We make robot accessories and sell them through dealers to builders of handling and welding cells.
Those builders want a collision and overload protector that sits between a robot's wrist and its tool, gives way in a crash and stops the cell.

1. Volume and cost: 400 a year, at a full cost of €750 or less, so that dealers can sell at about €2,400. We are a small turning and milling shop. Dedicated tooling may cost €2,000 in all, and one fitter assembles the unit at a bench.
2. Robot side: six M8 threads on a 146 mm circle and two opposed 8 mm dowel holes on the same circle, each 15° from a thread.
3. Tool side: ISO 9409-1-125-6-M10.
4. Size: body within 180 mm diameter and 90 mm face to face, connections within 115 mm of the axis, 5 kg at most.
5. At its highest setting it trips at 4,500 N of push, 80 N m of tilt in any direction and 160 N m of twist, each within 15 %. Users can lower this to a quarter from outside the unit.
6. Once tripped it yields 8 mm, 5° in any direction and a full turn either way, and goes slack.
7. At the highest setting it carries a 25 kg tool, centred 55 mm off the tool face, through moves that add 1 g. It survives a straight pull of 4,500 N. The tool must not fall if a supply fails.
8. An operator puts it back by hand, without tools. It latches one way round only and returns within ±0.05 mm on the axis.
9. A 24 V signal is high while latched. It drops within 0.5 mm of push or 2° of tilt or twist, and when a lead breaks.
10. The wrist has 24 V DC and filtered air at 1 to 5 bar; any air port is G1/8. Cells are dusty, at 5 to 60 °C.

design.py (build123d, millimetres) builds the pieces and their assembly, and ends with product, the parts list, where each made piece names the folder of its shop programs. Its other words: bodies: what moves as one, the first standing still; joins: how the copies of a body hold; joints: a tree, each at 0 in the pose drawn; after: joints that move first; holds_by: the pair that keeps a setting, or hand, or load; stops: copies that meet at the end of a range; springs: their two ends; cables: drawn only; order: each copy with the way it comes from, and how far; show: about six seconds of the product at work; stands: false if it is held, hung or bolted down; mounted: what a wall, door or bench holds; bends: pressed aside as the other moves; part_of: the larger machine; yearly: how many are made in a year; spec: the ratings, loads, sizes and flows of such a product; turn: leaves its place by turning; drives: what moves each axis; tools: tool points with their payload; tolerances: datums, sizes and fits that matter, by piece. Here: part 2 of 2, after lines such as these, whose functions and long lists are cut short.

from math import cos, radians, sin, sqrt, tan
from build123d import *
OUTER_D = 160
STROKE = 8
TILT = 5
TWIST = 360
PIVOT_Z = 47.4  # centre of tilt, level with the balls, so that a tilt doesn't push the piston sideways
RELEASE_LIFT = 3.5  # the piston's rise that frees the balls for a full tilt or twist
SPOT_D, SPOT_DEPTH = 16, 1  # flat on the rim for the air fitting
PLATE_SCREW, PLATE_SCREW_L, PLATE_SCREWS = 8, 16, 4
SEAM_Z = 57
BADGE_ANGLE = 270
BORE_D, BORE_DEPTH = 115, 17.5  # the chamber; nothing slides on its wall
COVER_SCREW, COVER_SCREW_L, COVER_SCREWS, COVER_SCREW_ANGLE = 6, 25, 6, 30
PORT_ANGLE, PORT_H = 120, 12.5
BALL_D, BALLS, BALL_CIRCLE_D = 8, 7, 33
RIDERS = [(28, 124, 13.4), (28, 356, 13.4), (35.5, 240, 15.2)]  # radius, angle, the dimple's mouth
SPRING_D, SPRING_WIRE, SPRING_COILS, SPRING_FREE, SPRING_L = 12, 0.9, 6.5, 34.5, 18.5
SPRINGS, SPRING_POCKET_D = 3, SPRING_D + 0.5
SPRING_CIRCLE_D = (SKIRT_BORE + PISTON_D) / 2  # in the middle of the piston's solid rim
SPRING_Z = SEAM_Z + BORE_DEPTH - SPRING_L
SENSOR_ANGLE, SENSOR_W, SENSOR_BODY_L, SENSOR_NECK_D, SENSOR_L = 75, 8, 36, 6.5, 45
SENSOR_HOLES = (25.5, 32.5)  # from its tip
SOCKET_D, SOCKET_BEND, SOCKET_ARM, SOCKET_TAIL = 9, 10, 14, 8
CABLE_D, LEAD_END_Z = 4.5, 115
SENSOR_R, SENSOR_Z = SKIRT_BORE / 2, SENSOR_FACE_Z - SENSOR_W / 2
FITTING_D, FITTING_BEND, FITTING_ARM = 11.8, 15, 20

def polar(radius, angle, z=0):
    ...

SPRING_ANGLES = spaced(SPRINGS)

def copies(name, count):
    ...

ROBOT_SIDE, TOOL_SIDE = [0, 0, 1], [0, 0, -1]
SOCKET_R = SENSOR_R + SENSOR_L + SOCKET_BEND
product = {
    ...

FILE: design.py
    "bodies": {
        "housing": ["Housing-1", "Cover-1", "Seat ring-1"],
        "piston": ["Piston-1", "Guide pin-1", "Guide bush-1", "Piston O-ring-1", "Pivot shoe-1"],
        "tool": ["Stem-1", "Stem flange-1", "Stem screw-1", "Tool plate-1", *copies("Ball", BALLS), *copies("Rider", len(RIDERS)), *copies("Stem dowel", 2), *copies("Plate screw", PLATE_SCREWS)],
    },
    "joins": [
        ["Badge-1", "Cover-1", "glue"],
        ["Dust collar-1", "Seat ring-1", "glue"],
        ["Switch seal-1", "Seat ring-1", "glue"],
        ["Piston O-ring-1", "Piston-1", "glue"],
        ["Guide pin-1", "Piston-1", "press"],  # with anaerobic sealant, as this fit holds the air
        ["Guide bush-1", "Guide pin-1", "press"],
        ["Stem-1", "Stem flange-1", "press"],
        *[[copy, "Stem-1", "press"] for copy in copies("Ball", BALLS) + copies("Rider", len(RIDERS))],
        *[[copy, "Stem flange-1", "press"] for copy in copies("Stem dowel", 2)],
        *[[copy, "Housing-1", "press"] for copy in copies("Clocking dowel", 2)],
        *[[copy, "Cover-1", "press"] for copy in copies("Robot dowel", 2)],
    ],
    # Tilt and twist lift the piston themselves, by 1.4 mm at 5 degrees and 2.7 mm in a turn; here it rises first
    # Along its axis the unit is rated for a push only, as its stroke is: a pull is carried by the seats, and trips nothing
    "joints": [
        {"name": "compression", "type": "slide", "on": "housing", "moves": "piston", "at": [0, 0, PIVOT_Z], "axis": ROBOT_SIDE, "range": [0, STROKE]},
        {"name": "pivot", "type": "ball", "on": "piston", "moves": "tool", "at": [0, 0, PIVOT_Z], "axis": ROBOT_SIDE,
         "range": {"tilt": [-TILT, TILT], "lean": [-TILT, TILT], "turn": [-TWIST, TWIST]}, "after": {"compression": RELEASE_LIFT}, "holds_by": ["Ball-1", "Seat ring-1"]},
    ],
    "stops": [
        {"joint": "compression", "at": 0, "between": ["Ball-1", "Seat ring-1"]},
        {"joint": "compression", "at": STROKE, "between": ["Tool plate-1", "Seat ring-1"]},
    ],
    "bends": [["Dust collar-1", "Stem flange-1"]],
    # The air piston gives 4,500 N as rated and 4,700 N at 5 bar; its speed is an estimate. No controller moves it:
    # it only presses the tool into its seats, and an overload alone moves any axis out of them
    "drives": [{"joint": "compression", "by": ["Cover-1", "Piston-1"], "rated": 4500, "peak": 4700, "speed": 100, "brake": False}],
    "springs": [
        {"copy": copy, "from": ["piston", polar(SPRING_CIRCLE_D / 2, angle, SPRING_Z)], "to": ["housing", polar(SPRING_CIRCLE_D / 2, angle, SPRING_Z + SPRING_L)]}
        for copy, angle in zip(copies("Reset spring", SPRINGS), SPRING_ANGLES)
    ],
    "tools": [{"on": "Tool plate-1", "at": [0, 0, 0], "payload_kg": 25}],
    # Air: 1 to 5 bar from the cell's regulator, through the boxed 3/2 hand valve and a 6 mm tube into the fitting. After a trip it leaves past the piston's
    # O-ring, through the ring's web and the open-cell collar, until the plate is home. There is no motor, brake or encoder.
    # Supply: 24 V DC (10 to 30 V) from the robot's controller, 6 mA for the switch and up to 180 mA for its load.
    # The switch's one cable, 3 x 0.25 mm2: pin 1 brown +24 V, pin 3 blue 0 V, pin 4 black PNP signal to the stop input.
    # The signal is high while latched; a trip or a broken lead drops it, and the controller cuts the robot's drives.
    # Only the first few centimetres of the 5 m cable are drawn and weighed
    "cables": [
        {"d": CABLE_D, "finish": "black rubber", "through": [["housing", polar(SOCKET_R, SENSOR_ANGLE, SENSOR_Z + SOCKET_ARM), ROBOT_SIDE], ["housing", polar(SOCKET_R, SENSOR_ANGLE, LEAD_END_Z), ROBOT_SIDE]]},
    ],
    # Every screw gets medium thread locker; seats, track, neck, shoe and post are greased.
    "order": [
        {"put": ["Housing-1"]},
        {"put": copies("Clocking dowel", 2), "from": ROBOT_SIDE, "travel": 30},
        {"group": "stem", "steps": [
            {"put": ["Stem-1"]},
            {"put": copies("Ball", BALLS), "from": TOOL_SIDE, "travel": 35},
            {"put": copies("Rider", len(RIDERS)), "from": TOOL_SIDE, "travel": 35},
        ]},
        {"group": "flange", "steps": [
            {"put": ["Stem flange-1"]},
            {"put": copies("Stem dowel", 2), "from": TOOL_SIDE, "travel": 20},
        ]},
        {"group": "seat", "steps": [
            {"put": ["Seat ring-1"]},
            {"put": ["Dust collar-1"], "from": TOOL_SIDE, "travel": 15},
            {"put": ["Switch seal-1"], "from": polar(1, SENSOR_ANGLE), "travel": 15},
            {"put": ["@stem"], "from": ROBOT_SIDE, "travel": 40},
            {"put": ["@flange"], "from": TOOL_SIDE, "travel": 20},
            {"put": ["Stem screw-1"], "from": TOOL_SIDE, "travel": 30},
        ]},
        {"put": ["@seat"], "from": ROBOT_SIDE, "travel": 60},
        {"put": ["Pivot shoe-1"], "from": ROBOT_SIDE, "travel": 30},
        {"group": "piston", "steps": [
            {"put": ["Piston-1"]},
            {"put": ["Guide pin-1"], "from": TOOL_SIDE, "travel": 30},
            {"put": ["Guide bush-1"], "from": ROBOT_SIDE, "travel": 20},
            {"put": ["Piston O-ring-1"], "from": TOOL_SIDE, "travel": 20},
        ]},
        {"put": ["@piston"], "from": ROBOT_SIDE, "travel": 35},
        {"put": copies("Reset spring", SPRINGS), "from": ROBOT_SIDE, "travel": 25},
        {"group": "cover", "steps": [
            {"put": ["Cover-1"]},
            {"put": ["Cover O-ring-1"], "from": TOOL_SIDE, "travel": 10},
            {"put": copies("Robot dowel", 2), "from": ROBOT_SIDE, "travel": 25},
        ]},
        {"put": ["@cover"], "from": ROBOT_SIDE, "travel": 35},
        {"put": copies("Cover screw", COVER_SCREWS), "from": ROBOT_SIDE, "travel": 40},
        {"put": ["Air fitting-1", "Air fitting collar-1"], "from": polar(1, PORT_ANGLE), "travel": 20},
        {"put": ["Proximity switch-1"], "from": polar(1, SENSOR_ANGLE), "travel": 45},
        {"put": ["Switch shim-1"], "from": polar(1, SENSOR_ANGLE), "travel": 30},
        {"put": copies("Switch screw", len(SENSOR_HOLES)), "from": TOOL_SIDE, "travel": 30},
        {"put": ["Tool plate-1"], "from": TOOL_SIDE, "travel": 25},
        {"put": copies("Plate screw", PLATE_SCREWS), "from": TOOL_SIDE, "travel": 40},
        {"put": ["Badge-1"], "from": polar(1, BADGE_ANGLE), "travel": 10},
        {"put": ["Socket body-1", "Socket nut-1"], "from": polar(1, SENSOR_ANGLE), "travel": 20},
    ],
    "show": [
        {"move": {"compression": STROKE}, "seconds": 0.7},
        {"move": {"compression": RELEASE_LIFT}, "seconds": 0.4},
        {"move": {"pivot.tilt": TILT}, "seconds": 0.4},
        {"move": {"pivot.tilt": -TILT}, "seconds": 0.6},
        {"move": {"pivot.tilt": 0, "pivot.lean": TILT}, "seconds": 0.5},
        {"move": {"pivot.lean": -TILT}, "seconds": 0.6},
        {"move": {"pivot.lean": 0}, "seconds": 0.4},
        {"move": {"pivot.turn": TWIST}, "seconds": 2},
        {"move": {"compression": 0}, "seconds": 0.5},
    ],
    "spec": {
        "grams": 4300,
        "volts": 24,
        "mates": [["Tool plate-1", "PCD 125"], ["Cover-1", "PCD 146"], ["Cover-1", "G1/8"]],
        "loads": [
            {"in": "Cover-1", "bar": 5},
            {"on": "Tool plate-1", "newtons": 4500, "way": ROBOT_SIDE, "at": [0, 0, 0]},
            {"on": "Tool plate-1", "newtons": 4500, "way": TOOL_SIDE, "at": [0, 0, 0]},
            {"joint": "pivot.tilt", "newton_metres": 80},
            {"joint": "pivot.turn", "newton_metres": 160},
        ],
        "flows": [{"of": "air", "bar": 5, "in": polar(OUTER_D / 2 - SPOT_DEPTH + FITTING_BEND, PORT_ANGLE, SEAM_Z + PORT_H + FITTING_ARM / 2), "out": [BORE_D / 4, 0, SEAM_Z + BORE_DEPTH - STROKE / 2], "bore": 1.8}],
    },
}
